Machine builders need a main and emergency switch that mounts in the door of a control cabinet. It is a three-pole rotary switch disconnector with a padlockable handle. An operator must be able to cut a running machine off by hand. A fitter must be able to lock it off and trust what the handle shows, even if a contact has welded. Contacts must close and open at a speed that a slow hand cannot spoil. Fuses upstream clear faults, so no trip is wanted.

Supply cables come from above and load cables leave below. Panel builders may later add auxiliary contacts on either side, driven by the switch. Doors get hosed down. This is a mid-priced product: cost matters, but not ahead of safety.

| Subject | Target or limit |
|---|---|
| Volume | 20,000 a year |
| Rating | 125 A, 690 V AC, 8 kV impulse; 37 kW motors at 400 V |
| Fault | 10 kA behind 125 A fuses |
| Standard | IEC 60947-3, with the welded-contact test; 10 mm creepage between phases |
| Handle | quarter turn clockwise, off at nine o'clock; at most 5 Nm; bears 15 Nm |
| Padlocks | one to three, shackles 4 to 8 mm, in off only |
| Door drilling | four 5 mm holes on a 68 mm square, one central 22.5 mm hole; sheet 1 to 3 mm |
| Behind the door | at most 100 wide, 140 high, 95 mm deep |
| In front | plate at most 100 x 100 mm; projection 75 mm; handle reach 110 mm from the axis |
| Cables | 95 mm² solid or 70 mm² ferruled, tightened to 22.6 Nm |
| Protection | IP65 in front, IP20 at the terminals |
| Heat at 125 A | at most 18 W |
| Mass | at most 1.4 kg |

The designer's answer:

### What the brief loads

- **Hand.** 15 Nm must be borne by the lever, stops, lock and the drive to a welded pole.
- **Cable clamp.** 22.6 Nm on an M12 screw gives 22.6 / (0.2 × 0.012) = 9.4 kN dry, and about 17 kN if greased (factor 0.11).
- **Fault.** The tips must stay shut while the fuses clear.
- **Width.** Three poles must fit in 100 mm with 10 mm between live parts.

### Three choices that set the layout

| Question | Chosen | Alternative, and why it loses |
|---|---|---|
| How a pole opens | Bridge with two gaps of 5 mm | One gap of 10 mm: the stroke grows from 6.5 to 11.5 mm, each pole needs a braid or hinge that carries 125 A, and only one arc helps to stop the current |
| What moves the contacts | Springs released by the handle | Cam fixed to the shaft: simpler, but a hand can stop with the tips just touching |
| What clamps the cable | Closed steel box | Folded strip: 30 mm pitch less 10 mm creepage and a 15.7 mm opening leaves 2.15 mm a side; strip that thin has a seam that can open and far less thread than a solid roof |

The poles stand side by side at 30 mm, so the body is 90 mm wide. Contacts lie at the rear and the mechanism in front of them, with an insulating deck between.

### Carrying 125 A

Each pole runs from bar to bridge to bar. The bars are 15 × 3 mm copper, at 2.8 A/mm². Beside the bar's screw hole this rises to 125 / (11.3 × 3) = 3.7 A/mm², over a few millimetres. The bridge is 11 × 4 mm. The copper makes only about 0.6 W a pole (95 mm of 45 mm²). Most heat arises at tips and clamps, so contact force matters more than extra copper.

The contact spring has a rate of about 12 N/mm. The carrier travels 1.5 mm beyond touch, as wear allowance. I estimate that tips pressed with 73 N a bridge lift at 10 kA peak, while the fuses pass up to 9 kA. A spring that gave 73 N only on new tips would fall to about 55 N with all the wear used, and the lifting current to about 8.7 kA, which is less than the fuses pass. The spring is therefore 21 mm long when free, and still compressed 6 mm on worn tips, which keeps the full 73 N. As the lifting current is a guess, the fault test must include worn tips.

New tips press with 73 + 1.5 × 12 = 91 N. Closing them takes an estimated 1.6 × 91 / 73 = 2.0 Nm, where 73 N would take 1.6. The star gives about 2.2 Nm, so its throw must be tested with these springs.

Three steel splitters stand round each gap. The bridge's tapered ends lead the arc into them, and the gas leaves through the rear, away from the operator.

### Taking the speed out of the operator's hand

A star wheel turns between two sprung followers.

1. The handle turns 34° against only a light return spring, then takes the star along.
2. The star turns 36° before it takes the cam rotor along.
3. At the star's crest the handle is at 80° and each gap is still 4.9 mm open. The springs then throw the star ahead of the hand, and the tips meet 16° later.

Switching off works the same way, except that the star moves with the handle from the start. At the crest there is still 1.4 mm of wipe, and the tips part 20° beyond it.

The four detent springs go from 52 to about 108 N over 6.4 mm, which stores 4 × 80 N × 6.4 mm = 2 J. Closing needs about 0.5 J before friction. The rotor's ramps end on flat lands, so the contact springs alone set the force.

### When a pole is welded

The rotor pulls the carrier open by two claws. Its ramp moves 5.2 mm in 17°, so 15 Nm gives 15 / 0.0175 = 860 N without friction, and an estimated 690 N with it. A firm weld stops the handle about 25° short of off by the cam's shape, and an estimated 17° short once the parts flex under 15 Nm. The lock pin then meets solid plastic and no padlock goes in.

This is the design's thinnest margin. I estimate 170 to 195 MPa in the claw's throat, against a flexural strength near 200 MPa, and local yielding at the root of the rotor's rib. A metal carrier would be stronger, but it would bridge the poles. If a claw broke, the handle could be locked at off over a live pole. Claws and rotor ribs must therefore be made stronger before release, to bear 15 Nm with a clear margin. What has to be worked out is a thicker throat and rib root that still fit between crossbar and cover, or a stronger plastic that also stands the arcs.

### Locking and sealing the front

A slider in the handle is pressed in 12 mm. This clears the padlock slot and drives a 5 mm steel pin 11.5 mm into the frame. A shackle in the slot stops its return. At 15 Nm the pin takes 15 / 0.0133 = 1,130 N, or 57 MPa in shear.

The gasket is squeezed from 2.5 to 1.7 mm, and collars limit this. The shaft seal has 0.45 mm of squeeze on a 2 mm cord. The shaft slides in its driver to suit the door, and 12.7 mm stays engaged at 3 mm sheet. Keys and a bevelled shaft corner let frame, legend plate and handle fit the body in one position only.

### Materials and processes at 20,000 a year

| Pieces | Material | Process, and what it asks |
|---|---|---|
| Housing, base, cover | PA6-GF30 V0 | Injection moulding; even walls, draft, cored lumps |
| Shrouds | PA6 V0 | Injection moulding; one slide for the front face, 0.6 mm webs in the mouths |
| Frame, handle, slider, rotor, star | PA6-GF30 | Injection moulding; slider moulded round its pin |
| Carrier, arc chutes | PBT-GF30 V0 | Injection moulding; openings along the pull |
| Followers; legend plate | Acetal; PC | Injection moulding |
| Bars, bridges | Copper, silvered | Stamping; pegs half-sheared |
| Tips | Silver-nickel | Pressed, sintered, brazed on |
| Splitters; pressure plates | DC01; C45 | Stamping |
| Cages | C45 | Sawn bar, broached, tapped, tempered |
| Terminal screws | 16MnCr5 | Cold heading, thread rolling |
| Lock pin | Stainless 420 | Cold heading |
| Driver | Sintered steel | Pressing; even section |
| Shaft | C45 | Sawn square bar, bevelled |
| Springs | Spring steel; stainless for the lock | Coiling, bending |
| Gasket; label | EPDM foam; polyester | Die cutting |

Bought: thread-forming screws, the M4 handle screw, O-rings and the shaft's spring pin.

### Order of assembly

1. Braze the tips. Load bridges and contact springs into the carrier. Hang the cages on the bars.
2. Screw the bars into the base. Add chutes, return springs and carrier, then the housing.
3. Turn the rotor in under the claws. Add followers, star and driver, then the cover and four screws from behind.
4. Clip on the shrouds, apply the label and slide in the shaft.
5. On site, cut out the webs where cables enter, connect the cables and run down the unused terminal screws. Then screw frame and gasket through the door. Legend plate, handle and slider follow.

### Check against the brief

| Target | Verdict |
|---|---|
| Volume, cost | Volume met: every process suits 20,000 a year. Cost isn't shown: pieces and assembly time must be priced |
| Emergency switch | Colours met: red handle on a yellow plate; cutting off a running motor to be tested |
| Speed despite a slow hand | To be tested: the star gives about 2.2 Nm and new tips take 2.0; if it stalls, the detent springs must be stiffer, within 5 Nm at the handle |
| Rating, motor duty, impulse | To be tested |
| 10 kA fault | To be tested, with new and worn tips; by estimate worn tips lift at 10 kA, and the fuses pass 9 kA |
| Creepage 10 mm | Not shown: cages are 10.2 mm apart in a straight line, and 10.05 mm if their play brings two together, which leaves 0.05 mm for moulding tolerance. Cages and pockets must be narrowed, or a tolerance found that keeps 10 mm |
| Welded contact | Missed: claws and rotor ribs have no clear margin at 15 Nm; once stronger, to be tested on first mouldings |
| Quarter turn, off at nine o'clock | Met: 90° between stops, with the pointer going from nine to twelve o'clock and the lever opposite it |
| Torque 5 Nm | To be tested; estimate 4.2 Nm |
| Bears 15 Nm | Lock pin met: 57 MPa in shear, where its steel yields near 200. Its plastic holes have to be worked out for a 4 mm shackle, which leaves only 6.9 mm of pin in the frame; drive to a welded pole missed, for want of margin; lever and stops to be tested |
| Padlocks | Met: the slot is 29 × 8.5 mm, and three 8 mm shackles need 24 mm |
| Door drilling and sheet | Met; at 3 mm the frame's key still enters the collar by 1.2 mm |
| Behind the door | Met: 90 × 125 × 84.5 mm, of 100 × 140 × 95 |
| In front | Met: 90 × 90 mm of 100 × 100, projection 63.5 mm of 75, reach 98 mm of 110 |
| Cables, 22.6 Nm | Cable sizes met: opening 15.7 × 14.5 mm, for an 11 mm solid conductor and gauges A11 and B11 of IEC 60947-1. Torque to be tested: cage walls reach 220 MPa, and the plastic seats are unproven. The cage's floor bends at a higher stress, to be worked out first |
| IP65 | To be tested |
| IP20 | Mouths met: an empty one would admit a finger, so a 0.6 mm web closes it until it is cut out for a cable. A terminal emptied later needs a new shroud. Key holes to be tested with the jointed finger: they are 8.5 mm wide, and an open screw stands only 2 mm behind the face. In an unused terminal it is run down, to 2 + 14.5 = 16.5 mm. On a solid 95 mm² conductor, 11 mm thick, it stands at only 2 + 3.5 = 5.5 mm, so the test must include one. If the finger touches, the key holes must shrink toward the key's 6.9 mm across corners, and the shroud's face must stand further in front of the screws, as the finger's rounded tip still enters such a hole by about 2 mm |
| Heat 18 W | To be tested; estimate 16 W |
| Mass 1.4 kg | Met: 1.2 kg |
| Auxiliary contacts | Carrier ends are reachable through side windows; to be tested with the first module |

I accept two more drawbacks. The terminal screws face the door, so cables are tightened with the body off it. A worn body is replaced whole.

The terminal thread is fully engaged only on conductors at least about 10 mm high. Whether it bears 22.6 Nm on a flattened 70 mm² ferrule stays open, and must be worked out before release.

The model that follows doesn't yet have the stronger claws and rotor ribs, and this holds up its release.

design.py (build123d, millimetres) builds the pieces and their assembly, and ends with product, the parts list, where each made piece names the folder of its shop programs. Its other words: bodies: what moves as one, the first standing still; joins: how the copies of a body hold; joints: a tree, each at 0 in the pose drawn; after: joints that move first; holds_by: the pair that keeps a setting, or hand, or load; flexible: thin and springy; stops: copies that meet at the end of a range; loops: pins that close a linkage; followers: pushed along until they touch; springs: their two ends; order: each copy with the way it comes from, and how far; show: about six seconds of the product at work; stands: false if it is held, hung or bolted down; mounted: what a wall, door or bench holds; set: formed after fitting; pushed: stays until it is moved on; yearly: how many are made in a year; spec: the ratings, loads, sizes and flows of such a product; turn: leaves its place by turning; tools: tool points with their payload. Part 1 of 2:

FILE: design.py
"""Three-pole rotary switch disconnector for a cabinet door, 125 A, 690 V, with a padlockable handle.

The handle lifts two sprung followers to the crests of a star wheel. The star then runs ahead of the hand and throws
the cam rotor, which pushes a carrier with three double-break bridges shut or pulls it open: quick make, quick break.
It has no trip and needs 125 A fuses upstream. All that a hand can hold is insulating, so it has no earth.
The pieces have z along the shaft toward the operator and y up; z = 0 is the joint of base and housing.
"""
from math import radians, tan

from build123d import *


DRAFT, WALL, RIB, PLAY = 0.6, 2.5, 1.5, 0.25
SLOPE = tan(radians(DRAFT))
SHUT_OFF = 3  # lean of the edges along which a mould's halves shut on each other
CORNER_R, RIB_R, GUIDE_R = 1.2, 1, 0.6  # inside corners: between walls, at the cover's ribs, in guides and sockets
THROW = 90
PILOT = 0.86  # hole for a thread-forming screw, in screw diameters

# Body
WIDTH, HEIGHT, OVERALL = 90, 75, 125
BASE_DEPTH, HOUSING_DEPTH, FOOT, FOOT_W, PAD_W = 23.5, 52, 6, 7, 16
END, FLOOR = HEIGHT / 2, WALL - BASE_DEPTH
PITCH = 30
POLES, BETWEEN = (-PITCH, 0, PITCH), (-PITCH / 2, PITCH / 2)
WINDOW_W, WINDOW_DEPTH = 8.6, 20.5
SIDE_HOLE_D, SIDE_HOLE_Y, SIDE_HOLE_Z, SIDE_HOLE_DEPTH = 4, 27, -19.5, 4.5
LUG_Y, LUG_R, LUG_T, LUG_HOLE, LUG_HEAD = 50, 7.5, 4, 5.5, 10
LABEL_REAR, LABEL_FRONT, LABEL_H, LABEL_NOTCH, LABEL_R, LABEL_T = -13, 49.5, 68.5, 11, 0.8, 0.1
HOOK_W, HOOK_NECK, HOOK_UNDER, HOOK_H, HOOK_GRIP = 6.2, 3, 1.9, 4.6, 0.7
DECK, DECK_TOP, GROOVE = 12, 15.5, 2  # wall between contacts and mechanism
PHASE_WALL, BLOCK_W, BLOCK_L, LINER, LAP_T, LAP_H = 2.4, 14.4, 18.6, 40.9, 1.3, 6
POCKET_H, POCKET_REAR, POCKET_FRONT, POCKET_SPAN, FIN_ROOT = 9, -13, 28.6, 86, 1.5  # walls round the cages
TIES = [(x, y) for x in BETWEEN for y in (-24, 24)]  # housing screws
TIE_D, TIE_L, TIE_HOLE, TIE_BOSS, TIE_SEAT = 3.5, 40, 4.4, 7.8, -10.3  # heads out of a finger's reach
POST_D, POST_HOLE = 8, 16
GUARD_CORE_D, GUARD_CORES = 3.2, [(x, y) for x in (-40.8, 40.8) for y in (-8.2, 8.2)]  # beside the side windows
VENT_W, VENT_L, VENT_Y, VENT_PITCH = 1.5, 6, 17.5, 4

# Current path
BAR_W, BAR_T, BAR_R, BAR_Z, BAR_START, BAR_END = 15, 3, 1.5, -6, 7.5, 56.5
BAR_TOP = BAR_Z + BAR_T
BAR_SCREW_D, BAR_SCREW_L, BAR_SCREW_Y, BAR_HOLE, BAR_PEG_D, BAR_PEG_H = 3.5, 13, 30.5, 3.7, 4, 1.5
TIP_W, TIP_L, TIP_T, TIP_Y = 10, 7, 1.5, 11.5
GAP, WEAR = 5, 1.5
STROKE = GAP + WEAR
BRIDGE_W, BRIDGE_L, BRIDGE_T, BRIDGE_R, HORN = 11, 38, 4, 2, 3.5
BRIDGE_Z = BAR_TOP + 2 * TIP_T + GAP
PEG_D, PEG_H = 4.8, 2
CHUTE_W, CHUTE_L, CHUTE_BACK, CHUTE_Y = 21.4, 16.5, 1.5, 26
CHUTE_H = DECK - 0.2 - BAR_TOP
SPLITTER_W, SPLITTER_L, SPLITTER_T, SPLITTER_GAP, SPLITTER_LEVELS = 18.4, 15, 1, 1.4, (1.2, 3.5, 5.8)

# Terminals for 95 mm2 solid or 70 mm2 flexible (IEC 60947-1 gauges A11 and B11), at 22.6 Nm
TERMINAL_Y = 47.3
SCREW_D, SCREW_PITCH, SCREW_L, SCREW_CHAMFER, KEY, KEY_DEPTH = 12, 1.25, 17, 0.8, 6, 8
CAGE_W, CAGE_L, CAGE_FLOOR, CAGE_ROOF, CAGE_R, CAGE_EDGE_R = 19.8, 19, 5.5, 12, 0.5, 1  # 10.2 between phases
OPENING_W, OPENING_H = 15.7, 14.5
PLATE_W, PLATE_L, PLATE_T, PLATE_R, PLATE_HOLE, SPIGOT_D, FLARE = 15, 17, 2, 1, 6.3, 6, 0.8
CAGE_Z, SCREW_Z = BAR_Z - CAGE_FLOOR, BAR_TOP + OPENING_H + PLATE_T
CAGE_H = SCREW_Z + CAGE_ROOF - CAGE_Z
CLAMP_TURN = 360 * OPENING_H / SCREW_PITCH
SHROUD_FRONT, SHROUD_DEPTH, SHROUD_WALL, SHROUD_W, SHROUD_FACE_W = 32.5, 46.9, 1.5, 89.4, 85.2
SHROUD_H, HUMP_H, MOUTH_H = 17.7, 21.2, OVERALL / 2 - END
MOUTH_W, MOUTH_L, MOUTH_AT, MOUTH_WEB, KEY_HOLE, KEY_SPOT = 22, 25, 31, 0.6, 8.5, 13.5
RECESS_W, RECESS_DEPTH, RECESS_SILL, RECESS_TOP = 9.3, 2, 6.3, 14.8

# Mechanism
CARRIER_T, CROSSBAR_Z, CROSSBAR_H, PLUNGER_W, RAIL = 8, 21, 6.5, 15, 3.5
CARRIER_TOP = CROSSBAR_Z + CROSSBAR_H
GUIDE_W = CARRIER_T + 0.4
FORK_IN, FORK_OUT, FORK_SPINE = 39.8, 42.2, 1.5
FORK_GAPS = ((4, 9.5), (11.5, WINDOW_DEPTH))
CROSSBAR_CORES = (8.5, 20, FORK_IN - 0.8)
WELL_Z = 2
# Claws, spine and cam ribs must bear a hand's full torque against a welded pole (IEC 60947-3);
# claws and ribs don't yet do so with a clear margin
NOSE_W, NOSE_H, NOSE_ROOT, CLAW_T, CLAW_LASH = 4.5, 0.5, 4.5, 5, 0.95
THROAT_R, THROAT_LEAN, SPINE_T, SPINE_H, BRIDGE_ROOM = 2.5, 47, 3.2, 6, 8.5
CAM_IN, CAM_WALL, CAM_OUT, CAM_RIB = 14, 17, 20, 4
TRACK = ((-42, 0), (12, 0), (29, GAP + 0.2), (48, STROKE), (93, STROKE))  # angle and lift; the tips meet at 26 degrees
ROTOR_Z, ROTOR_H, ROTOR_PLATE, ROTOR_SEAT = CARRIER_TOP + NOSE_H, 11.2, 4, 1.2
# The star runs up to RUN_AHEAD before the hand, and turns LAG before it takes the rotor along.
# Up to the crest the hand leaves 4.9 in each gap on making, and 1.4 of wipe on breaking;
# the springs alone then join the tips 16 degrees past the crest, or part them 20 degrees past it.
RUN_AHEAD, LAG, CREST = 34, 36, 46
STAR_IN, STAR_MID, STAR_OUT, STAR_R, STAR_H, STAR_WEB, STAR_RECESS = 12.5, 17, 20, 3.2, 12.5, 1.6, 10.2
STAR_Z = ROTOR_Z + ROTOR_H + 0.1
DOG_D, DOG_R, DOG_AT = 5, 11.2, 160
JOURNAL_D, JOURNAL_H, ARM_W, ARM_R, ARM_T, ARM_AT = 15, 2.7, 6, 15, 3.5, 153
DRIVER_L = HOUSING_DEPTH + JOURNAL_H - (ROTOR_Z + ROTOR_H - ROTOR_SEAT)
FOLLOWER_W, FOLLOWER_H, FOLLOWER_L, FOLLOWER_R, FOLLOWER_X, FOLLOWER_SEAT, DETENT_Y = 24, 12.4, 17.3, 3.5, 17, 2, 5.7
FOLLOWER_Z = HOUSING_DEPTH - 0.15 - FOLLOWER_H / 2
LEDGE, DETENT_WALL = FOLLOWER_Z - FOLLOWER_H / 2 - 0.1, 42
BACKING, BACKING_END = FOLLOWER_W / 2 + 3.3, 39.5  # the cover's ribs behind the followers' guides
SHAFT, SHAFT_R, SHAFT_KEY, SHAFT_L, SHAFT_TAPPED, SHAFT_DRILLED = 8, 0.5, 1.8, 51, 11, 14
SOCKET, SOCKET_GRIP, SOCKET_RELIEF = SHAFT + 0.1, 11, 3.6  # both sockets are parallel where they grip
CROSS_PIN_D, CROSS_PIN_L, CROSS_PIN_WALL, CROSS_PIN_SLOT = 3, 16, 0.6, 0.36

# Front
COVER_T, GASKET_T, GASKET_FITTED = 3, 2.5, 1.7
GASKET, FIXING = 82, 68  # door drilling: four holes of 5 on a 68 square and one of 22.5
DOOR_SCREW_D, DOOR_SCREW_L, DOOR_SEAT, DOOR_BOSS_D, DOOR_BOSS_H = 4.2, 19, 2, 9.4, 13
GASKET_R, GASKET_HOLE, GASKET_WINDOW, GASKET_WINDOW_R = 4, 8, 66, 16
FRAME_Z, FRAME_H = HOUSING_DEPTH + COVER_T + GASKET_FITTED, 8.3
LEGEND, LEGEND_R, LEGEND_T, LEGEND_SEAT = 85, 1.5, 2, 5.8
FACE = FRAME_Z + LEGEND_SEAT + LEGEND_T
FRAME_FLOOR, FRAME_RIBS, TAB_W, TAB_T, TAB_OUT, TAB_LEAD, RIM_SPAN = 2.3, 52, 10, 1, 0.8, 0.6, 44
TAB_LEDGE = LEGEND_SEAT + TAB_T + 0.2
RING_D, RING_H, SEAL_D, SEAL_CORD, BORE_D, BORE_FLOOR, THRUST = 37, 13.3, 14, 2, 17.1, 3.4, 1.8
SEAL_SEAT, SHAFT_HOLE, STOP_H, STOP_ARC = 3, 11.6, 5, 65
LEAD_ANGLE, SPIGOT_LEAD, BORE_LEAD, LEAD_R = 18, 1, 2, 0.3  # lead-ins for the shaft seal, ISO 3601-2
COLLAR_IN, COLLAR_OUT, COLLAR_H, KEY_W, KEY_L = 9, 11, 1.5, 6, 4.4  # in the door's centre hole
SCREW_SEAL_D, SCREW_SEAL_CORD, GLAND_D, GLAND_DEPTH = 4.5, 1, 6.7, 0.8
CROSS_PIN_Z = FRAME_Z + THRUST - 0.35 - CROSS_PIN_D / 2

# Handle and lock, in heights over the legend plate
HUB_R, HUB_TOP_R, HUB_Z, HANDLE_H = 22.3, 17.5, 1.5, 54
GRIP_W, GRIP_DRAFT, LEVER_L, LEVER_Z, HEEL, HEEL_FOOT = 18.2, 1.5, 98, 37, 24.5, HUB_R + 0.1
SCOOP_R, SCOOP_Z = 16, 29.5
ROOT_R, LEVER_WALL = 3, 3.8
SLOT_X, SLOT_L, SLOT_W, SLOT_Z = 10.5, 29, 8.5, 46.4
HEAD_X, HEAD_T, NOTCH_X, PUSH = -9, 4, -5.5, 12
NOTCH_Z = HANDLE_H - HEAD_T - PUSH
STRIP_W, STRIP_T, STRIP_END, STEM_R, STEM_W = 7.4, 2.5, 24, 17.2, 13
STEM_Z, WEB_Z, WEB_END, LEG_X, LEG_T, LEG_W, BARB = 34, 45, 21.7, 14, 1.6, 5, 0.9
SOCKET_END, SCREW_SEAT, LOCK_SEAT, RELEASE_D, RELEASE_Z = 25.5, 28.5, 13, 2.5, 23.5
PIN_X, PIN_D, PIN_L, PIN_Z, PIN_CHAMFER, KNURL_D, PIN_BLOCK = -13.3, 5, 45, 6, 0.4, 4, 12
SHAFT_Z = FACE + SOCKET_END - SHAFT_L

# Coil springs: wire, outside diameter, active coils, free length, fitted length
CONTACT_SPRING = (1.2, 7.6, 6.5, 21, CARRIER_TOP - RAIL - BRIDGE_Z - BRIDGE_T)  # worn tips keep 37 N each, for 10 kA peak; the fuses pass 9
RETURN_SPRING = (0.6, 6, 10, 26, CROSSBAR_Z - WELL_Z)
DETENT_SPRING = (1.4, 9.6, 8, 29, DETENT_WALL - FOLLOWER_X - FOLLOWER_SEAT)  # the star gives 2.2 Nm, the contacts need 2.0
LOCK_SPRING = (0.6, 6.7, 9, 27, STEM_Z - LOCK_SEAT)
# Torsion spring that returns the handle through its lost motion
TWIST_WIRE, TWIST_R, TWIST_PITCH, TWIST_ANGLE, TWIST_PRELOAD = 1.5, 8.9, 1.55, 1022, 40
TWIST_TAIL, TWIST_BEND, TWIST_HOOK, TWIST_Z = 10, 3, 2.5, 1

UP = (Align.CENTER, Align.CENTER, Align.MIN)
DOWN = (Align.CENTER, Align.CENTER, Align.MAX)
CUT = Mode.SUBTRACT


def level(z):
    return Plane.XY.offset(z)


def pad(amount, both=False):
    """Extrudes the last sketch with draft."""
    return extrude(amount=amount, both=both, taper=DRAFT)


def pocket(amount):
    """Cuts with the last sketch; the pocket narrows toward its floor."""
    return extrude(amount=amount, taper=DRAFT, mode=CUT)


def edges_at(piece, z):
    return piece.edges().filter_by_position(Axis.Z, z - 0.01, z + 0.01)


def round_floor(piece, z, radius=CORNER_R):
    """Rounds the edges of the floors at this level, and the corners that rise from them."""
    fillet(piece.edges().filter_by(lambda edge: any(abs(end.Z - z) < 0.01 for end in edge.vertices())), radius)


def lead_in(piece, rim, length):
    """Tapers the rim that a seal passes, and rounds both edges of the taper."""
    end = piece.faces().filter_by(Plane.XY).filter_by(lambda face: rim in face.edges())[0]
    chamfer(rim, length * tan(radians(LEAD_ANGLE)), length, reference=end)
    fillet(piece.edges(Select.LAST).filter_by(lambda edge: edge.is_closed), LEAD_R)


def span(x0, x1, y0, y1, radius=0, mode=Mode.ADD):
    """A rectangle between its edges."""
    with Locations(((x0 + x1) / 2, (y0 + y1) / 2)):
        if radius:
            RectangleRounded(x1 - x0, y1 - y0, radius, mode=mode)
        else:
            Rectangle(x1 - x0, y1 - y0, mode=mode)


def along_x(x0, x1, width, radius=0, mode=Mode.ADD):
    span(x0, x1, -width / 2, width / 2, radius, mode)


def along_y(y0, y1, width, radius=0, mode=Mode.ADD):
    span(-width / 2, width / 2, y0, y1, radius, mode)


def opposed(*xs):
    """Places along x, and the same after a half turn about the shaft."""
    return Locations(*[Rot(0, 0, turn) * Pos(x, 0) for turn in (0, 180) for x in xs or (0,)])


def wedge(start, end, mode=Mode.ADD):
    """A sector about the shaft, larger than anything that turns there."""
    Polygon((0, 0), *[Vector(PITCH, 0).rotate(Axis.Z, start + (end - start) * k / 3) for k in range(4)], align=None, mode=mode)


def keyed_square(size):
    """Section of the shaft and its sockets: one corner is bevelled, so the handle fits in one position only."""
    half = size / 2
    return [(-half, -half), (half, -half), (half, half - SHAFT_KEY), (half - SHAFT_KEY, half), (-half, half)]


def keyed_section(size):
    """The same with the drawn bar's round corners."""
    RectangleRounded(size, size, SHAFT_R)
    Polygon(*keyed_square(size), align=None, mode=Mode.INTERSECT)


def pocket_walls():
    """Blocks on both ends of the body; they lap inside the shrouds, for over 10 of creepage to the outside."""
    with opposed():
        along_y(END - 1, END + POCKET_H + 0.5, POCKET_SPAN, 0.5)


def past_pockets(depth):
    """The room past the open ends of the cage pockets, which lean away from the joint."""
    with BuildPart() as room:
        with BuildSketch():
            with opposed():
                along_y(END + POCKET_H, LUG_Y, WIDTH)
        extrude(amount=depth, taper=-SHUT_OFF)
        with BuildSketch():  # lets the lug's screw past
            with opposed(PITCH / 2), Locations((0, LUG_Y)):
                Circle(LUG_HEAD / 2)
        extrude(amount=depth, taper=-SHUT_OFF)
    return room.part


def cage_pockets(floor):
    """The cages' room, from a floor to the joint."""
    with BuildPart() as pockets:
        with BuildSketch(level(floor)):
            with opposed(*POLES):
                along_y(END + PLAY, END + POCKET_H + 1, CAGE_W + 0.15)
        extrude(amount=-floor, taper=-DRAFT)
        fillet(edges_at(pockets, floor).group_by(SortBy.LENGTH)[0], CAGE_EDGE_R)
    return pockets.part


def fin_slots(mode=Mode.ADD):
    """Slots between the cage pockets, which take the shrouds' fins and lengthen the creepage path."""
    with opposed(*BETWEEN):
        along_y(END + FIN_ROOT, END + POCKET_H + 1, SHROUD_WALL + 1.1, mode=mode)


def partitions(play=0, mode=Mode.ADD):
    """Phase walls with screw tubes and plunger guides, and the walls behind the side windows; all reach into the deck."""
    with GridLocations(PITCH, 0, 2, 1):
        Rectangle(PHASE_WALL + 2 * play, HEIGHT + 2 * play, mode=mode)
        Rectangle(BLOCK_W + 2 * play, BLOCK_L + 2 * play, mode=mode)
    with Locations(*TIES):
        Circle(TIE_BOSS / 2 + play, mode=mode)
    with opposed():
        along_x(FORK_IN - 2 - play, FORK_IN - 0.4 + play, BLOCK_L + 2 * play, mode=mode)
        with GridLocations(0, WINDOW_W + RIB, 1, 2):
            along_x(FORK_IN - 1, WIDTH / 2 - WALL - 0.2 + play, RIB + 2 * play, mode=mode)


def laps(play=0, mode=Mode.ADD):
    """Tongues that cross the joint along the side walls and the outer cage pockets."""
    with opposed((LINER + WIDTH / 2 - WALL - 0.2) / 2), GridLocations(0, END - WALL + WINDOW_W / 2, 1, 2):
        Rectangle(WIDTH / 2 - WALL - 0.2 - LINER + 2 * play, END - WALL - WINDOW_W / 2 - 0.4 + 2 * play, mode=mode)
    with opposed(*[side * (PITCH + CAGE_W / 2 + 0.9) for side in (-1, 1)]):
        along_y(END - WALL - 1 - play, END + POCKET_H - 0.5 + 5 * play, LAP_T + 2 * play, mode=mode)


def windows(end=WIDTH / 2 + 1):
    """Guides of the carrier's forks, which open as the side windows."""
    with opposed():
        along_x(FORK_IN - 0.4, end, WINDOW_W)


def bar_notches():
    """The fixed bars' beds, whose flanks share the terminals' torque with the cage pockets."""
    with BuildPart() as notches:
        with BuildSketch(level(BAR_Z)):
            with opposed(*POLES):
                along_y(BAR_START, END + 1, BAR_W + 0.15)
        extrude(amount=-BAR_Z, taper=-DRAFT)
    return notches.part


def make_base():
    rear = -BASE_DEPTH - FOOT
    with BuildPart() as base:
        with BuildSketch():
            RectangleRounded(WIDTH, HEIGHT, 0.8)
        pad(rear)
        # Feet along both ends and a pad on each side
        with BuildSketch(Plane.YZ):
            with Locations((0, rear + FOOT / 2)):
                Trapezoid(HEIGHT - 2 * FOOT_W, FOOT, 88)
            along_y(-BASE_DEPTH - WALL, -BASE_DEPTH, PAD_W, mode=CUT)
        extrude(amount=WIDTH, both=True, mode=CUT)
        with BuildSketch(level(rear)):
            Rectangle(WIDTH - 2 * WALL, 2 * PAD_W)
            with opposed(*POLES):
                along_y(END - FOOT_W + 2, END - 2.2, PITCH - 4)
        pocket(FOOT)
        with BuildSketch(level(-BASE_DEPTH)):  # ribs keep the poles' vents apart
            with GridLocations(BAR_W + RIB, 0, 2, 1):
                Rectangle(RIB, HEIGHT - 2 * FOOT_W + 2)
        pad(-FOOT)
        # Pole chambers and cage pockets
        with BuildSketch():
            Rectangle(2 * LINER, HEIGHT - 2 * WALL)
            with opposed():
                along_x(FORK_IN - 1, WIDTH / 2, BLOCK_L, mode=CUT)
            partitions(mode=CUT)
            laps(mode=CUT)
        pocket(FLOOR)
        with BuildSketch():
            pocket_walls()
            fin_slots(CUT)
        pad(POCKET_REAR)
        add(past_pockets(POCKET_REAR), mode=CUT)
        add(cage_pockets(CAGE_Z - 0.1), mode=CUT)
        # Each bar lies on a wall under its tip, a screw boss and the end wall
        with BuildSketch(level(FLOOR)):
            with opposed():
                along_y(BLOCK_L / 2 - 0.5, TIP_Y + 0.7, WIDTH - WALL)
                along_y(END - WALL - RIB, END - 1, WIDTH - WALL)
        pad(BAR_TOP - FLOOR)
        with BuildSketch(level(FLOOR)):
            with opposed(*POLES):
                along_y(BAR_SCREW_Y, END - 1, POST_D)
                with Locations((0, BAR_SCREW_Y)):
                    Circle(POST_D / 2)
        pad(BAR_TOP - FLOOR)
        with BuildSketch(level(FLOOR)):  # bosses round the screw heads
            with Locations(*TIES):
                Circle(TIE_BOSS / 2 + 2)
        pad(TIE_SEAT + WALL - FLOOR)
        round_floor(base, FLOOR)
        with BuildSketch():
            windows(WIDTH / 2 - WALL + 0.1)
        pocket(FLOOR)
        with BuildSketch():
            partitions()
        pad(DECK + GROOVE)
        with BuildSketch():
            laps()
        pad(LAP_H)
        add(bar_notches(), mode=CUT)
        with BuildSketch(level(BAR_Z)):
            with opposed(*POLES), Locations((0, BAR_SCREW_Y)):
                Circle(PILOT * BAR_SCREW_D / 2)
        pocket(FLOOR - BAR_Z)
        with BuildSketch(level(FLOOR)):  # stops behind the arc chutes
            with opposed():
                along_y(CHUTE_Y, CHUTE_Y + 2, 2 * LINER + 1)
            with opposed(*POLES):
                along_y(0, END, BAR_W + 2, mode=CUT)
        pad(LAP_H - 1 - FLOOR)
        # Wells for the return springs, in guides that are cored from both sides
        with BuildSketch(level(DECK + GROOVE)):
            with GridLocations(PITCH, 0, 2, 1):
                Circle(RETURN_SPRING[1] / 2 + 0.4)
                with GridLocations(0, BLOCK_L - 6, 1, 2):
                    SlotOverall(BLOCK_W - 4, WALL)
        pocket(WELL_Z - DECK - GROOVE)
        with BuildSketch(level(-BASE_DEPTH)):
            with GridLocations(PITCH, 0, 2, 1):
                RectangleRounded(BLOCK_W - 3.5, BLOCK_L - 3.5, 1)
        pocket(BASE_DEPTH + WELL_Z - WALL)
        with BuildSketch(level(-BASE_DEPTH)):
            with Locations(*GUARD_CORES):
                Circle(GUARD_CORE_D / 2)
        pocket(BASE_DEPTH + BAR_TOP - RIB)
        # Bosses behind the side holes
        with BuildSketch(level(FLOOR)):
            with GridLocations(WIDTH - 2 * SIDE_HOLE_DEPTH, 2 * SIDE_HOLE_Y, 2, 2):
                Rectangle(SIDE_HOLE_DEPTH, SIDE_HOLE_D + 3)
        pad(SIDE_HOLE_Z + SIDE_HOLE_D / 2 + 1.2 - FLOOR)
        with BuildSketch(level(-BASE_DEPTH)):
            with Locations(*TIES):
                Circle(TIE_BOSS / 2)
            with opposed(*[x + step for x in POLES for step in (-VENT_PITCH, 0, VENT_PITCH)]):
                along_y(VENT_Y, VENT_Y + VENT_L, VENT_W)  # arc vents
        pocket(TIE_SEAT + BASE_DEPTH)
        with BuildSketch(level(DECK + GROOVE)):
            with Locations(*TIES):
                Circle(TIE_HOLE / 2)
        pocket(TIE_SEAT - DECK - GROOVE)
        # Holes for add-on poles
        with BuildSketch(Plane.YZ.offset(WIDTH / 2), Plane.YZ.rotated((0, 0, 180)).offset(WIDTH / 2)):
            with Locations((-SIDE_HOLE_Y, SIDE_HOLE_Z), (SIDE_HOLE_Y, SIDE_HOLE_Z)):
                Circle(SIDE_HOLE_D / 2)
        pocket(-SIDE_HOLE_DEPTH)
        # Lugs for M5 screws into a back plate
        with BuildSketch(level(rear + LUG_T)):
            with opposed(PITCH / 2):
                along_y(END - 1, LUG_Y, 2 * LUG_R)
                with Locations((0, LUG_Y)):
                    Circle(LUG_R)
                    Circle(LUG_HOLE / 2, mode=CUT)
        pad(-LUG_T)
        fillet(edges_at(base, rear + LUG_T).filter_by(lambda edge: abs(edge.center().Y) < END), CORNER_R)
    return base.part


def make_housing():
    front_room, well = HOUSING_DEPTH - DECK_TOP, ROTOR_Z - STROKE - 0.5
    with BuildPart() as housing:
        with BuildSketch():
            RectangleRounded(WIDTH, HEIGHT, 0.8)
        pad(HOUSING_DEPTH)
        with BuildSketch():
            Rectangle(WIDTH - 2 * WALL, HEIGHT - 2 * WALL)
        pocket(DECK)
        round_floor(housing, DECK)
        with BuildSketch(level(DECK_TOP)):
            Rectangle(WIDTH - 2 * WALL, HEIGHT - 2 * WALL)
        extrude(amount=front_room, taper=-DRAFT, mode=CUT)
        with BuildSketch(level(DECK_TOP)):  # seats of the detent springs
            with opposed():
                along_x(DETENT_WALL - (FOLLOWER_Z - 5 - DECK_TOP) * SLOPE, WIDTH / 2 - 1.2, FOLLOWER_W + 2)
        pad(front_room)
        # Guides of the followers, tied by a ring
        with BuildSketch(level(DECK_TOP)):
            with opposed():
                along_x(FOLLOWER_X, WIDTH / 2 - 1.2, FOLLOWER_W + 7)
            Rectangle(WIDTH, FOLLOWER_W + 0.1 - 2 * (LEDGE - DECK_TOP) * SLOPE, mode=CUT)
        pad(front_room)
        with BuildSketch(level(DECK_TOP)):
            Circle(CAM_OUT + 3.8)
        pad(LEDGE - DECK_TOP)
        with BuildSketch(level(DECK_TOP)):
            Rectangle(WIDTH - 2.4, GUIDE_W + 2 * WALL)
        pad(LEDGE - DECK_TOP)
        round_floor(housing, DECK_TOP)
        with BuildSketch(level(well)):
            Circle(CAM_OUT + 0.4)
        extrude(amount=front_room, taper=-DRAFT, mode=CUT)
        with BuildSketch(level(well)):
            Circle(CAM_OUT)
            Circle(CAM_IN + 0.1, mode=CUT)
            Circle(CAM_IN - WALL - 0.1)
            Rectangle(WIDTH, GUIDE_W + 2 * WALL - 0.2, mode=CUT)
        pocket(DECK_TOP - well)
        round_floor(housing, DECK_TOP)
        # The rotor turns on a split post, and the carrier slides between its halves
        with BuildSketch(level(DECK_TOP)):
            Circle(CAM_IN)
            Circle(CAM_IN - WALL, mode=CUT)
        pad(ROTOR_Z + ROTOR_H - ROTOR_PLATE - 0.2 - DECK_TOP)
        with BuildSketch(level(DECK - GROOVE)):
            RectangleRounded(WIDTH - 2 * WALL, GUIDE_W, GUIDE_R)
        extrude(amount=HOUSING_DEPTH, taper=-DRAFT, mode=CUT)
        # The guides' backs are cut away for the roots of the cover's ribs, and the walls for its door bosses
        with BuildSketch(level(HOUSING_DEPTH)):
            with opposed():
                along_y(BACKING - CORNER_R - PLAY, BACKING + WALL, 2 * (BACKING_END + CORNER_R + PLAY))
        pocket(-CORNER_R)
        with BuildSketch(level(HOUSING_DEPTH)):
            with GridLocations(FIXING, FIXING, 2, 2):
                Circle(DOOR_BOSS_D / 2 + 0.15)
        pocket(-DOOR_BOSS_H - PLAY)
        with BuildSketch():
            windows()
            with Locations(*TIES):
                Circle(TIE_HOLE / 2)
        pocket(WINDOW_DEPTH)
        # Cage pockets, and tabs that shut the notches over the bars
        with BuildSketch():
            pocket_walls()
            with opposed(*POLES), Locations((0, TERMINAL_Y)):
                Circle(SCREW_D / 2 + PLAY, mode=CUT)
        pad(POCKET_FRONT)
        fillet(edges_at(housing, POCKET_FRONT).group_by(SortBy.LENGTH)[-1], CORNER_R)
        add(past_pockets(POCKET_FRONT), mode=CUT)
        add(cage_pockets(CAGE_Z + CAGE_H + 0.3), mode=CUT)
        with BuildSketch():
            fin_slots()
        pocket(POCKET_FRONT - 2)
        with BuildSketch():
            with opposed(*POLES):
                along_y(END - WALL, END - 0.3, BAR_W - 0.1)
        pad(BAR_TOP + 0.2)
        # Grooves for the base's partitions and laps
        for outline, depth in ((partitions, DECK + GROOVE), (laps, LAP_H + 0.3)):
            with BuildSketch():
                outline(0.2)
            pocket(depth)
        # Hooks for the shrouds
        hook_end = SHROUD_FRONT - SHROUD_WALL + HOOK_GRIP
        for y0, y1, width in ((-1, HOOK_UNDER + 0.5, HOOK_NECK), (HOOK_UNDER - 0.1, HOOK_H, HOOK_W)):
            with BuildSketch(level(POCKET_FRONT)):
                with opposed(*BETWEEN):
                    along_y(END + y0, END + y1, width)
            pad(hook_end - POCKET_FRONT)
        hook_edges = housing.edges().filter_by(Axis.X).filter_by_position(Axis.Z, hook_end - 0.1, hook_end + 0.1)
        chamfer(hook_edges.group_by(lambda edge: abs(edge.center().Y))[-1], 1.3)
    return housing.part


def make_cover():
    with BuildPart() as cover:
        with BuildSketch():
            RectangleRounded(WIDTH - 1.6, HEIGHT - 1, 2)
            with GridLocations(FIXING, FIXING, 2, 2):
                Circle(DOOR_BOSS_D / 2)
        pad(COVER_T)
        # Ribs carry the contacts' thrust to the posts and back the followers' guides
        rib = HOUSING_DEPTH - LEDGE - 0.3
        with BuildSketch():
            Circle(STAR_OUT + 5)
            Rectangle(2 * BACKING_END, 2 * (BACKING + WALL))
        pad(-rib)
        with BuildSketch():
            Circle(STAR_OUT + 1.5)
            Rectangle(WIDTH, 2 * BACKING)
        extrude(amount=-rib, taper=-DRAFT, mode=CUT)
        # Bosses for the door screws
        with BuildSketch():
            with GridLocations(FIXING, FIXING, 2, 2):
                Circle(DOOR_BOSS_D / 2)
        pad(-DOOR_BOSS_H)
        with BuildSketch(level(COVER_T)):
            with GridLocations(FIXING, FIXING, 2, 2):
                Circle(PILOT * DOOR_SCREW_D / 2)
        pocket(-COVER_T - DOOR_BOSS_H)
        # Posts that stand on the deck and take the housing screws
        post = HOUSING_DEPTH - DECK_TOP
        with BuildSketch():
            with Locations(*TIES):
                Circle(POST_D / 2)
        pad(-post)
        roots = cover.faces().filter_by(Plane.XY).sort_by(Axis.Z)[-2].inner_wires().vertices()
        fillet(cover.edges().filter_by(lambda edge: any(end in roots for end in edge.vertices())), RIB_R)
        chamfer(edges_at(cover, -post), 0.3)  # clears the round corner of the deck
        # A collar centres the body in the door
        with BuildSketch(level(COVER_T)):
            Circle(COLLAR_OUT)
            Circle(COLLAR_IN, mode=CUT)
        pad(COLLAR_H)
        with BuildSketch(level(-post)):
            with Locations(*TIES):
                Circle(PILOT * TIE_D / 2)
        pocket(POST_HOLE)
        with BuildSketch(level(COVER_T)):
            with Locations(*TIES):
                Circle(POST_D / 2 - 1.8)
        pocket(POST_HOLE + 2 - post - COVER_T)
        with BuildSketch(level(COVER_T + COLLAR_H)):
            Circle(JOURNAL_D / 2 + 0.15)
            along_x(-COLLAR_OUT - 0.3, 0, KEY_W + 0.6)  # takes the frame's key
        pocket(-COVER_T - COLLAR_H)
    return cover.part


def shroud_room():
    """The room for the three cages under a shroud."""
    roof, back = SHROUD_H - SHROUD_WALL, SHROUD_FRONT - POCKET_REAR + 0.2
    with BuildPart() as room:
        with BuildSketch():
            along_y(SHROUD_WALL, back, SHROUD_FACE_W - 2.2)
            along_y(2 * SHROUD_WALL, back, SHROUD_W - 2 * SHROUD_WALL)
        pad(roof)
        with BuildSketch(level(roof)):
            with GridLocations(PITCH, 0, 3, 1):
                along_y(RECESS_DEPTH + SHROUD_WALL, back - roof * SLOPE, CAGE_W + 2)
        pad(HUMP_H - SHROUD_H)
    return room.part


def make_shroud():
    """Stands on z = 0 with its front face at y = 0; the cables come from above."""
    hump_edge = SHROUD_FACE_W / 2 - SHROUD_H * SLOPE
    groove = PITCH / 2 + 1.5
    humps = ((-hump_edge, -groove), (groove - PITCH, PITCH - groove), (groove, hump_edge))
    roof = SHROUD_H - SHROUD_WALL
    with BuildPart() as shroud:
        with BuildSketch(level(SHROUD_H)):
            for x0, x1 in humps:
                span(x0, x1, 0.4, SHROUD_DEPTH - 0.4)
        pad(HUMP_H - SHROUD_H)
        fillet(shroud.edges().group_by(Axis.Z)[-1].group_by(Axis.Y)[0], 2.5)
        fillet(shroud.edges().group_by(Axis.Z)[-1].filter_by(lambda edge: edge.length > PITCH), 0.7)
        with BuildSketch():
            along_y(0, SHROUD_DEPTH, SHROUD_FACE_W)
            along_y(SHROUD_WALL, SHROUD_DEPTH, SHROUD_W, 0.6)
        pad(SHROUD_H)
        with BuildSketch(level(HUMP_H)):
            with Locations(*[(x, MOUTH_AT) for x in POLES]):
                RectangleRounded(MOUTH_W, MOUTH_L, 1.2)
        pad(MOUTH_H - HUMP_H)
        fillet(shroud.edges().group_by(Axis.Z)[-1], 0.5)
        add(shroud_room(), mode=CUT)
        # Cable funnels, each shut by a web that is cut out only for a cable
        with BuildSketch(level(MOUTH_H)):
            with Locations(*[(x, MOUTH_AT) for x in POLES]):
                Rectangle(MOUTH_W - 2.2, MOUTH_L - 2.2)
        extrude(amount=HUMP_H - SHROUD_WALL + MOUTH_WEB - MOUTH_H, taper=10, mode=CUT)
        # Backs of the hook recesses, and fins between the poles
        with BuildSketch(level(roof)):
            with GridLocations(PITCH, 0, 2, 1):
                along_y(1, RECESS_DEPTH + SHROUD_WALL, RECESS_W + 2 * SHROUD_WALL)
        pad(RECESS_SILL - roof)
        for start, edge in ((RECESS_DEPTH + 1, POCKET_H + 0.3), (SHROUD_FRONT - POCKET_FRONT + 2.3, FIN_ROOT + 0.6)):
            with BuildSketch(level(roof)):
                with GridLocations(PITCH, 0, 2, 1):
                    along_y(start, SHROUD_DEPTH - 0.6, SHROUD_WALL)
            pad(edge - roof)
        # Key holes, hook recesses, and the lips that snap under the hooks
        key_holes = [(x, TERMINAL_Y - END) for x in POLES]
        with BuildSketch(Plane.XZ):
            with Locations(*key_holes):
                Circle(KEY_HOLE / 2)
            with GridLocations(PITCH, 0, 2, 1):
                along_y(-1, RECESS_TOP, RECESS_W)
                with Locations((0, HOOK_UNDER / 2 - 0.1)), GridLocations(HOOK_NECK + HOOK_W, 0, 2, 1):
                    RectangleRounded(HOOK_W, HOOK_UNDER, 0.8, mode=CUT)
        pocket(-RECESS_DEPTH)
        with BuildSketch(Plane.XZ):
            with Locations(*key_holes):
                Circle(KEY_SPOT / 2)
        pocket(-0.25)
        # Ledges on the side cheeks
        with BuildSketch(Plane.XZ.offset(-SHROUD_WALL - 0.6)):
            with GridLocations(SHROUD_FACE_W + 1.6, 0, 2, 1):
                along_y(1.8, 3.3, 2.4)
        pad(1.7)
    return shroud.part


def label_outline():
    """Lies along the body's side, with a notch round the window."""
    half = [(LABEL_FRONT, LABEL_H / 2), (LABEL_REAR, LABEL_H / 2), (LABEL_REAR, LABEL_NOTCH / 2), (WINDOW_DEPTH + 0.7, LABEL_NOTCH / 2)]
    return half + [(x, -y) for x, y in reversed(half)]


def make_label():
    with BuildPart() as label:
        with BuildSketch() as outline:
            Polygon(*label_outline(), align=None)
            fillet(outline.vertices(), LABEL_R)
        extrude(amount=LABEL_T)
    return label.part


def half_shear(d, height, thickness):
    """A peg pushed out of a strip's upper face, which leaves a pit below."""
    Cylinder(d / 2, thickness + height, align=UP)
    Cylinder(d / 2, height, align=UP, mode=CUT)


def make_fixed_bar():
    """Screwed to the base; a peg under its outer end keeps the cage captive."""
    with BuildPart() as bar:
        with BuildSketch():
            along_y(BAR_START, BAR_END, BAR_W, BAR_R)
            with Locations((0, BAR_SCREW_Y)):
                Circle(BAR_HOLE / 2, mode=CUT)
        extrude(amount=BAR_T)
        with Locations(Pos(0, TERMINAL_Y, BAR_T) * Rot(180, 0, 0)):
            half_shear(BAR_PEG_D, BAR_PEG_H, BAR_T)
    return bar.part


def bridge_outline():
    """The ends taper into horns that lead the arcs into the splitters."""
    x, y = BRIDGE_W / 2, BRIDGE_L / 2
    end = [(x, y - HORN), (x - HORN, y), (HORN - x, y), (-x, y - HORN)]
    return end + [(-u, -v) for u, v in end]


def make_bridge():
    with BuildPart() as bridge:
        with BuildSketch() as outline:
            Polygon(*bridge_outline(), align=None)
            fillet(outline.vertices(), BRIDGE_R)
        extrude(amount=BRIDGE_T)
        half_shear(PEG_D, PEG_H, BRIDGE_T)  # the peg centres the spring, the pit sits on the carrier's boss
    return bridge.part


def make_contact_tip():
    with BuildPart() as tip:
        with BuildSketch():
            RectangleRounded(TIP_W, TIP_L, 1)
        extrude(amount=TIP_T)
        chamfer(tip.edges().group_by(Axis.Z)[-1], 0.3)
    return tip.part


def make_arc_chute():
    """Its back lies on z = 0; y runs along the arc. Two slots let the gas out on both sides of the bar's screw."""
    with BuildPart() as chute:
        with BuildSketch(level(CHUTE_BACK)):
            along_y(0, CHUTE_H, CHUTE_W)
            with GridLocations(BRIDGE_W, 0, 2, 1):
                along_y(SPLITTER_LEVELS[0] + 0.5, SPLITTER_LEVELS[-1] + 0.5, 3, 0.5, CUT)
        pad(-CHUTE_BACK)
        with BuildSketch(level(CHUTE_BACK)):
            along_y(0, CHUTE_H, CHUTE_W)
            along_y(0, CHUTE_H, SPLITTER_W - 2.6, mode=CUT)
            for y in SPLITTER_LEVELS:
                along_y(y, y + SPLITTER_T + 0.1, SPLITTER_W + 0.2, mode=CUT)
        pad(CHUTE_L - CHUTE_BACK)
    return chute.part


def splitter_outline():
    """The steel legs flank the contact gap and draw the arc into the notch, which follows the bridge's horn."""
    back, leg, root = CHUTE_Y - CHUTE_BACK, BRIDGE_W / 2 + SPLITTER_GAP, BRIDGE_L / 2 + SPLITTER_GAP
    side = [(leg - HORN - 1, root - back), (leg, root - HORN - 1 - back), (leg, -SPLITTER_L), (SPLITTER_W / 2, -SPLITTER_L), (SPLITTER_W / 2, 0)]
    return side + [(-x, y) for x, y in reversed(side)]


def make_splitter():
    with BuildPart() as splitter:
        with BuildSketch() as outline:
            Polygon(*splitter_outline(), align=None)
            fillet(outline.vertices(), SPLITTER_T / 2)
        extrude(amount=SPLITTER_T)
    return splitter.part


def fork_gaps():
    """The gaps between the prongs that drive add-on poles through the side windows."""
    with GridLocations(FORK_IN + FORK_OUT, 0, 2, 1):
        for z0, z1 in FORK_GAPS:
            along_y(z0, z1, FORK_OUT - FORK_IN + 1)


def bridge_window():
    """Guides the bridge, and narrows beside the spring to stiffen the plunger's legs."""
    wide, narrow, top = BRIDGE_W / 2 + 0.15, CONTACT_SPRING[1] / 2 + 0.5, BRIDGE_Z + BRIDGE_ROOM
    side = [(wide, BRIDGE_Z), (wide, top), (narrow, top + 2), (narrow, CARRIER_TOP - RAIL)]
    return side + [(-x, z) for x, z in reversed(side)]


def make_carrier():
    """A crossbar with three windowed plungers and two side forks; the rotor's ribs run between its noses and claws."""
    claw_in, claw_out, claw_z, claw_top = CAM_WALL + 0.6, CAM_OUT + THROAT_R, ROTOR_Z + CAM_RIB + CLAW_LASH, LEDGE - 0.3
    throat_in, bevel, flare = CAM_IN - THROAT_R - 0.5, CARRIER_T * tan(radians(THROAT_LEAN)), 2 * CARRIER_T * SLOPE
    with BuildPart() as carrier:
        with BuildSketch(Plane.XZ):
            along_y(CROSSBAR_Z, CARRIER_TOP, 2 * FORK_OUT)
            along_y(CARRIER_TOP, claw_top, 2 * (claw_out + CLAW_T))
            along_y(ROTOR_Z, claw_top, 2 * claw_in, mode=CUT)
            with GridLocations(PITCH, 0, 3, 1):
                along_y(BRIDGE_Z - RAIL, CARRIER_TOP, PLUNGER_W, 1.5)
                Polygon(*bridge_window(), align=None, mode=CUT)
            with GridLocations(FORK_IN + FORK_OUT, 0, 2, 1):
                along_y(-1.5, CARRIER_TOP, FORK_OUT - FORK_IN)
        pad(CARRIER_T / 2, both=True)
        # A spine spans the middle window, and braces each claw against the housing's side wall
        with BuildSketch(Plane.XZ):
            along_y(CARRIER_TOP - 1, CARRIER_TOP + SPINE_H, 2 * (throat_in - 0.5))
            with GridLocations(claw_out + FORK_OUT + 1, 0, 2, 1):
                along_y(CARRIER_TOP - 1, claw_top, FORK_OUT - claw_out - 1)
        pad(SPINE_T / 2, both=True)
        # The round throat under each claw is bevelled along the cam's steep ramp
        for turn in (0, 180):
            for side, drop, rise in ((-1, bevel, flare), (0, 0, 0), (1, flare, bevel)):
                with BuildSketch(Plane.XZ.rotated((0, 0, turn)).offset(side * CARRIER_T)):
                    span(throat_in - abs(side) * flare, claw_out + abs(side) * flare, CARRIER_TOP - drop, claw_z + rise, THROAT_R)
            loft(ruled=True, mode=CUT)
        # Each nose has a flat for the cam's lands and a bevel for its loaded ramp
        for turn in (0, 180):
            for radius in (CAM_IN + 0.3, CAM_IN + 0.3 + NOSE_W):
                with BuildSketch(Plane.YZ.rotated((0, 0, turn)).offset(radius)):
                    corners = ((-10, NOSE_ROOT), (9, NOSE_ROOT), (3, 0.2), (0, 0), (-6, 0))
                    Polygon(*[(radius * tan(radians(angle)), ROTOR_Z - drop) for angle, drop in corners], align=None)
            loft()
        # Bosses for the bridges, pegs for the springs
        with GridLocations(PITCH, 0, 3, 1):
            with Locations((0, 0, BRIDGE_Z - 0.5)):
                Cone(PEG_D / 2 - 0.1, PEG_D / 2 - 0.3, PEG_H + 0.4, align=UP)
            with Locations((0, 0, CARRIER_TOP - RAIL + 0.5)):
                Cone(PEG_D / 2 - 0.5, PEG_D / 2, PEG_H, align=DOWN)
        with Locations((0, 0, CROSSBAR_Z + 0.5)), GridLocations(PITCH, 0, 2, 1):
            Cone(1.2, 2.2, 3, align=DOWN)
        # Cores in the thick junctions
        for side in (1, -1):
            with BuildSketch(Plane.XZ.offset(side * CARRIER_T / 2)):
                for x in CROSSBAR_CORES:
                    with GridLocations(2 * x, 0, 2, 1):
                        along_y(CROSSBAR_Z + 2.2, CARRIER_TOP - 2.2, 3, 0.5)
                with Locations((0, claw_top - CLAW_T / 2)), GridLocations(2 * claw_out + CLAW_T, 0, 2, 1):
                    Circle(CLAW_T / 2 - RIB)
            pocket(-side * (CARRIER_T / 2 - 1.6))
        with BuildSketch(Plane.XZ.offset(CARRIER_T / 2)):
            fork_gaps()
        pocket(-CARRIER_T / 2 - FORK_SPINE)
    return carrier.part


def under_track(rise):
    """The room behind the rotor's two cam tracks, up to a height above them."""
    with BuildPart() as room:
        for (start, low), (end, high) in zip(TRACK, TRACK[1:]):
            for k in range(7):
                with BuildSketch(Plane.XZ.rotated((0, 0, start + (end - start) * k / 6))):
                    span(CAM_IN - 1, CAM_OUT + 1, -STROKE - 1, rise - low - (high - low) * k / 6)
            loft()
        add(Rot(0, 0, 180) * room.part)
    return room.part


def rib_gaps():
    """The carrier's claws enter between the rotor's ribs."""
    with BuildPart() as gaps:
        with BuildSketch():
            with opposed():
                wedge(TRACK[-1][0], TRACK[0][0] + 180)
            Circle(CAM_IN - 1, mode=CUT)
        extrude(amount=-STROKE - 1, taper=-SHUT_OFF)
    return gaps.part


def make_rotor():
    """A cup with two helical ribs: their backs push the contacts shut, their fronts pull them open. It runs greased."""
    with BuildPart() as rotor:
        with BuildSketch(level(-STROKE - 0.5)):
            Circle(CAM_OUT)
        pad(ROTOR_H + STROKE)
        add(under_track(CAM_RIB), mode=Mode.INTERSECT)
        with BuildSketch(level(-STROKE - 0.5)):
            Circle(CAM_WALL)
        pad(ROTOR_H + STROKE + 0.5)
        with BuildSketch(level(-STROKE - 0.5)):
            Circle(CAM_IN + 0.1)
        pocket(ROTOR_H - ROTOR_PLATE + STROKE + 0.5)
        add(under_track(0), mode=CUT)
        add(rib_gaps(), mode=CUT)
        # Thrust seat for the driver, whose floor insulates the shaft, and slots for the star's dogs
        with BuildSketch(level(ROTOR_H)):
            Circle(JOURNAL_D / 2 + 0.15)
        pocket(-ROTOR_SEAT)
        with BuildSketch(level(ROTOR_H)):
            with opposed():
                SlotArc(Edge.make_circle(DOG_R, start_angle=DOG_AT - LAG + 0.6, end_angle=DOG_AT - 0.6), DOG_D + PLAY)
        pocket(-ROTOR_PLATE)
    return rotor.part


def arms(turn=0, reach=ARM_R):
    Rectangle(2 * reach, ARM_W, rotation=ARM_AT - turn)


def make_star_wheel():
    """Four arched lobes, greased; the valley for on lies beyond the stop, so the handle is pressed against it."""
    lobes = ((0, 2 * CREST), (2 * CREST, 180 - 2 * CREST))
    corners = [(radius, start + k * arc / 4) for start, arc in lobes for k, radius in enumerate((STAR_IN, STAR_MID, STAR_OUT, STAR_MID))]
    points = [Vector(radius, 0).rotate(Axis.Z, turn + angle) for turn in (0, 180, 360) for radius, angle in corners]
    with BuildPart() as star:
        with BuildSketch() as outline:
            with BuildLine():
                for k in range(0, 16, 2):
                    ThreePointArc(*points[k:k + 3])
            make_face()
            fillet(outline.vertices(), STAR_R)
            Circle(JOURNAL_D / 2 + 0.15, mode=CUT)
        pad(STAR_H)
        # Room for the handle spring and its tail; the working lobes are cored
        with BuildSketch(level(STAR_H)):
            Circle(STAR_RECESS)
            with PolarLocations(STAR_RECESS + 4, 2, CREST):
                SlotOverall(8, 3.6, 90)
        pocket(STAR_WEB - STAR_H)
        with BuildSketch(level(STAR_WEB)):
            with opposed():
                span(-TWIST_TAIL - 2, -1, 3.5, TWIST_R + TWIST_WIRE / 2, 1)
        extrude(amount=STAR_H, taper=-DRAFT, mode=CUT)
        # Notches in which the driver's arms have their lost motion
        for k in range(4):
            with BuildSketch(level(STAR_H - ARM_T)):
                arms(RUN_AHEAD * k / 3, STAR_OUT + 1)
            extrude(amount=ARM_T, taper=-DRAFT, mode=CUT)
        with BuildSketch():
            with PolarLocations(DOG_R, 2, DOG_AT):
                Circle(DOG_D / 2)
        pad(0.2 - ROTOR_PLATE)
    return star.part


def make_driver():
    """Sits on the shaft; z = 0 is the face of its arms, which bears on the cover."""
    with BuildPart() as driver:
        with BuildSketch():
            arms()
        extrude(amount=-ARM_T)
        fillet(driver.edges().filter_by(Axis.Z), 0.5)
        with Locations((0, 0, JOURNAL_H)):
            Cylinder(JOURNAL_D / 2, DRIVER_L, align=DOWN)
        with BuildSketch():
            Polygon(*keyed_square(SOCKET), align=None)
        extrude(amount=DRIVER_L, both=True, mode=CUT)
    return driver.part


def twist_path():
    """A tail that lies in the star wheel, left-hand coils, and a hook round one of the driver's arms."""
    with BuildLine() as path:
        coils = Helix(TWIST_PITCH, TWIST_PITCH * TWIST_ANGLE / 360, TWIST_R, lefthand=True)
        Line(coils @ 0 - (coils % 0) * TWIST_TAIL, coils @ 0)
        bend = TangentArc(coils @ 1, coils @ 1 + (coils % 1 + Vector(0, 0, 1)) * TWIST_BEND, tangent=coils % 1)
        Line(bend @ 1, bend @ 1 + Vector(0, 0, TWIST_HOOK))
    return Pos(0, 0, TWIST_Z) * Rot(0, 0, 90) * path.wire()


def make_handle_spring():
    path = twist_path()
    with BuildPart() as spring:
        with BuildSketch(Plane(path @ 0, z_dir=path % 0)):
            Circle(TWIST_WIRE / 2)
        sweep(path=path, is_frenet=True)
    return spring.part


def follower_room():
    """Bores for two springs, and the core of the nose between them."""
    with BuildPart() as room:
        with BuildSketch(level(FOLLOWER_L)):
            with GridLocations(0, 2 * DETENT_Y, 1, 2):
                Circle(DETENT_SPRING[1] / 2 + 0.35)
        pad(FOLLOWER_SEAT - FOLLOWER_L)
        with BuildSketch(level(FOLLOWER_L)):
            RectangleRounded(FOLLOWER_H - 3.4, 3.4, 0.8)
        pad(-FOLLOWER_L)
    return room.part


def make_follower():
    """The centre of its nose lies at the origin; the springs enter from +z."""
    with BuildPart() as follower:
        with BuildSketch(level(FOLLOWER_L)):
            RectangleRounded(FOLLOWER_H, FOLLOWER_W, 1.5)
        pad(-FOLLOWER_L - FOLLOWER_R - 1)
        with BuildSketch(Plane.YZ) as nose:
            along_y(0, FOLLOWER_L, FOLLOWER_W + 1)
            Circle(FOLLOWER_R)
            fillet(nose.vertices().sort_by_distance((0, 0, 0))[:2], 1)
        extrude(amount=FOLLOWER_H, both=True, mode=Mode.INTERSECT)
        add(follower_room(), mode=CUT)
    return follower.part

def make_shaft():
    """Slides in the driver's socket to suit doors of up to 3 mm."""
    with BuildPart() as shaft:
        with BuildSketch():
            keyed_section(SHAFT)
        extrude(amount=SHAFT_L)
        with Locations((0, 0, SHAFT_L)):
            Hole(2, SHAFT_TAPPED)
            Hole(1.65, SHAFT_DRILLED)
        with Locations(Plane.XZ * Pos(0, CROSS_PIN_Z - SHAFT_Z)):
            Hole(CROSS_PIN_D / 2)
    return shaft.part


def make_cage():
    """A box lug of tempered steel with a broached window; the hole in its floor takes the fixed bar's peg."""
    with BuildPart() as cage:
        with BuildSketch(Plane.XZ):
            along_y(0, CAGE_H, CAGE_W, CAGE_EDGE_R)
            along_y(CAGE_FLOOR, CAGE_H - CAGE_ROOF, OPENING_W, CAGE_R, CUT)
        extrude(amount=CAGE_L / 2, both=True)
        with Locations((0, 0, CAGE_H)):
            Hole(SCREW_D / 2, CAGE_ROOF)
        with Locations((0, 0, CAGE_FLOOR)):
            Hole(BAR_PEG_D / 2 + 0.1, BAR_PEG_H + 0.3)
    return cage.part


def make_terminal_screw():
    """M12 x 1.25; its spigot is upset loosely in the plate."""
    with BuildPart() as screw:
        Cylinder(SCREW_D / 2, SCREW_L, align=UP)
        chamfer(screw.edges().filter_by(GeomType.CIRCLE), SCREW_CHAMFER)
        Cylinder(SPIGOT_D / 2, PLATE_T / 2, align=DOWN)
        with Locations((0, 0, -PLATE_T / 2)):
            Cone(SPIGOT_D / 2 + FLARE, SPIGOT_D / 2, FLARE, align=DOWN)
        with BuildSketch(level(SCREW_L)):
            RegularPolygon(KEY / 2, 6, major_radius=False)
        extrude(amount=-KEY_DEPTH, mode=CUT)
        with Locations((0, 0, SCREW_L - KEY_DEPTH)):
            Cone(0, KEY / 2 - 0.1, KEY / 4, align=DOWN, mode=CUT)
    return screw.part


def make_pressure_plate():
    """Fills the cage's width, so it neither turns nor lets strands past."""
    with BuildPart() as plate:
        with BuildSketch():
            RectangleRounded(PLATE_W, PLATE_L, PLATE_R)
        extrude(amount=PLATE_T)
        with Locations(Rot(180, 0, 0)):
            CounterSinkHole(PLATE_HOLE / 2, (PLATE_HOLE + PLATE_T) / 2, counter_sink_angle=90)
    return plate.part


def make_gasket():
    """Drawn at its free thickness; the frame squeezes it by a third."""
    with BuildPart() as gasket:
        with BuildSketch():
            RectangleRounded(GASKET, GASKET, GASKET_R)
            RectangleRounded(GASKET_WINDOW, GASKET_WINDOW, GASKET_WINDOW_R, mode=CUT)
            with GridLocations(FIXING, FIXING, 2, 2):
                Circle(GASKET_HOLE / 2, mode=CUT)
        extrude(amount=GASKET_T)
    return gasket.part


def tab_windows():
    """Slots outside the gasket; they free the rim to spring over the legend plate's tabs."""
    over_tabs = LEGEND + 2 * (TAB_OUT + PLAY)
    with BuildPart() as slots:
        with BuildSketch():
            with PolarLocations(0, 4):
                along_x(GASKET / 2 + 0.3, WIDTH / 2, RIM_SPAN)
        extrude(amount=TAB_LEDGE, taper=SHUT_OFF)
        with BuildSketch():
            Rectangle(over_tabs, over_tabs)
        extrude(amount=FRAME_H, taper=DRAFT, mode=Mode.INTERSECT)
    return slots.part


def pin_boss(mode=Mode.ADD):
    """Section of the handle's boss round the lock pin."""
    along_x(-HUB_R, 0, PIN_D + 4, mode=mode)
    with Locations((PIN_X, 0)):
        Circle(PIN_BLOCK / 2, mode=mode)
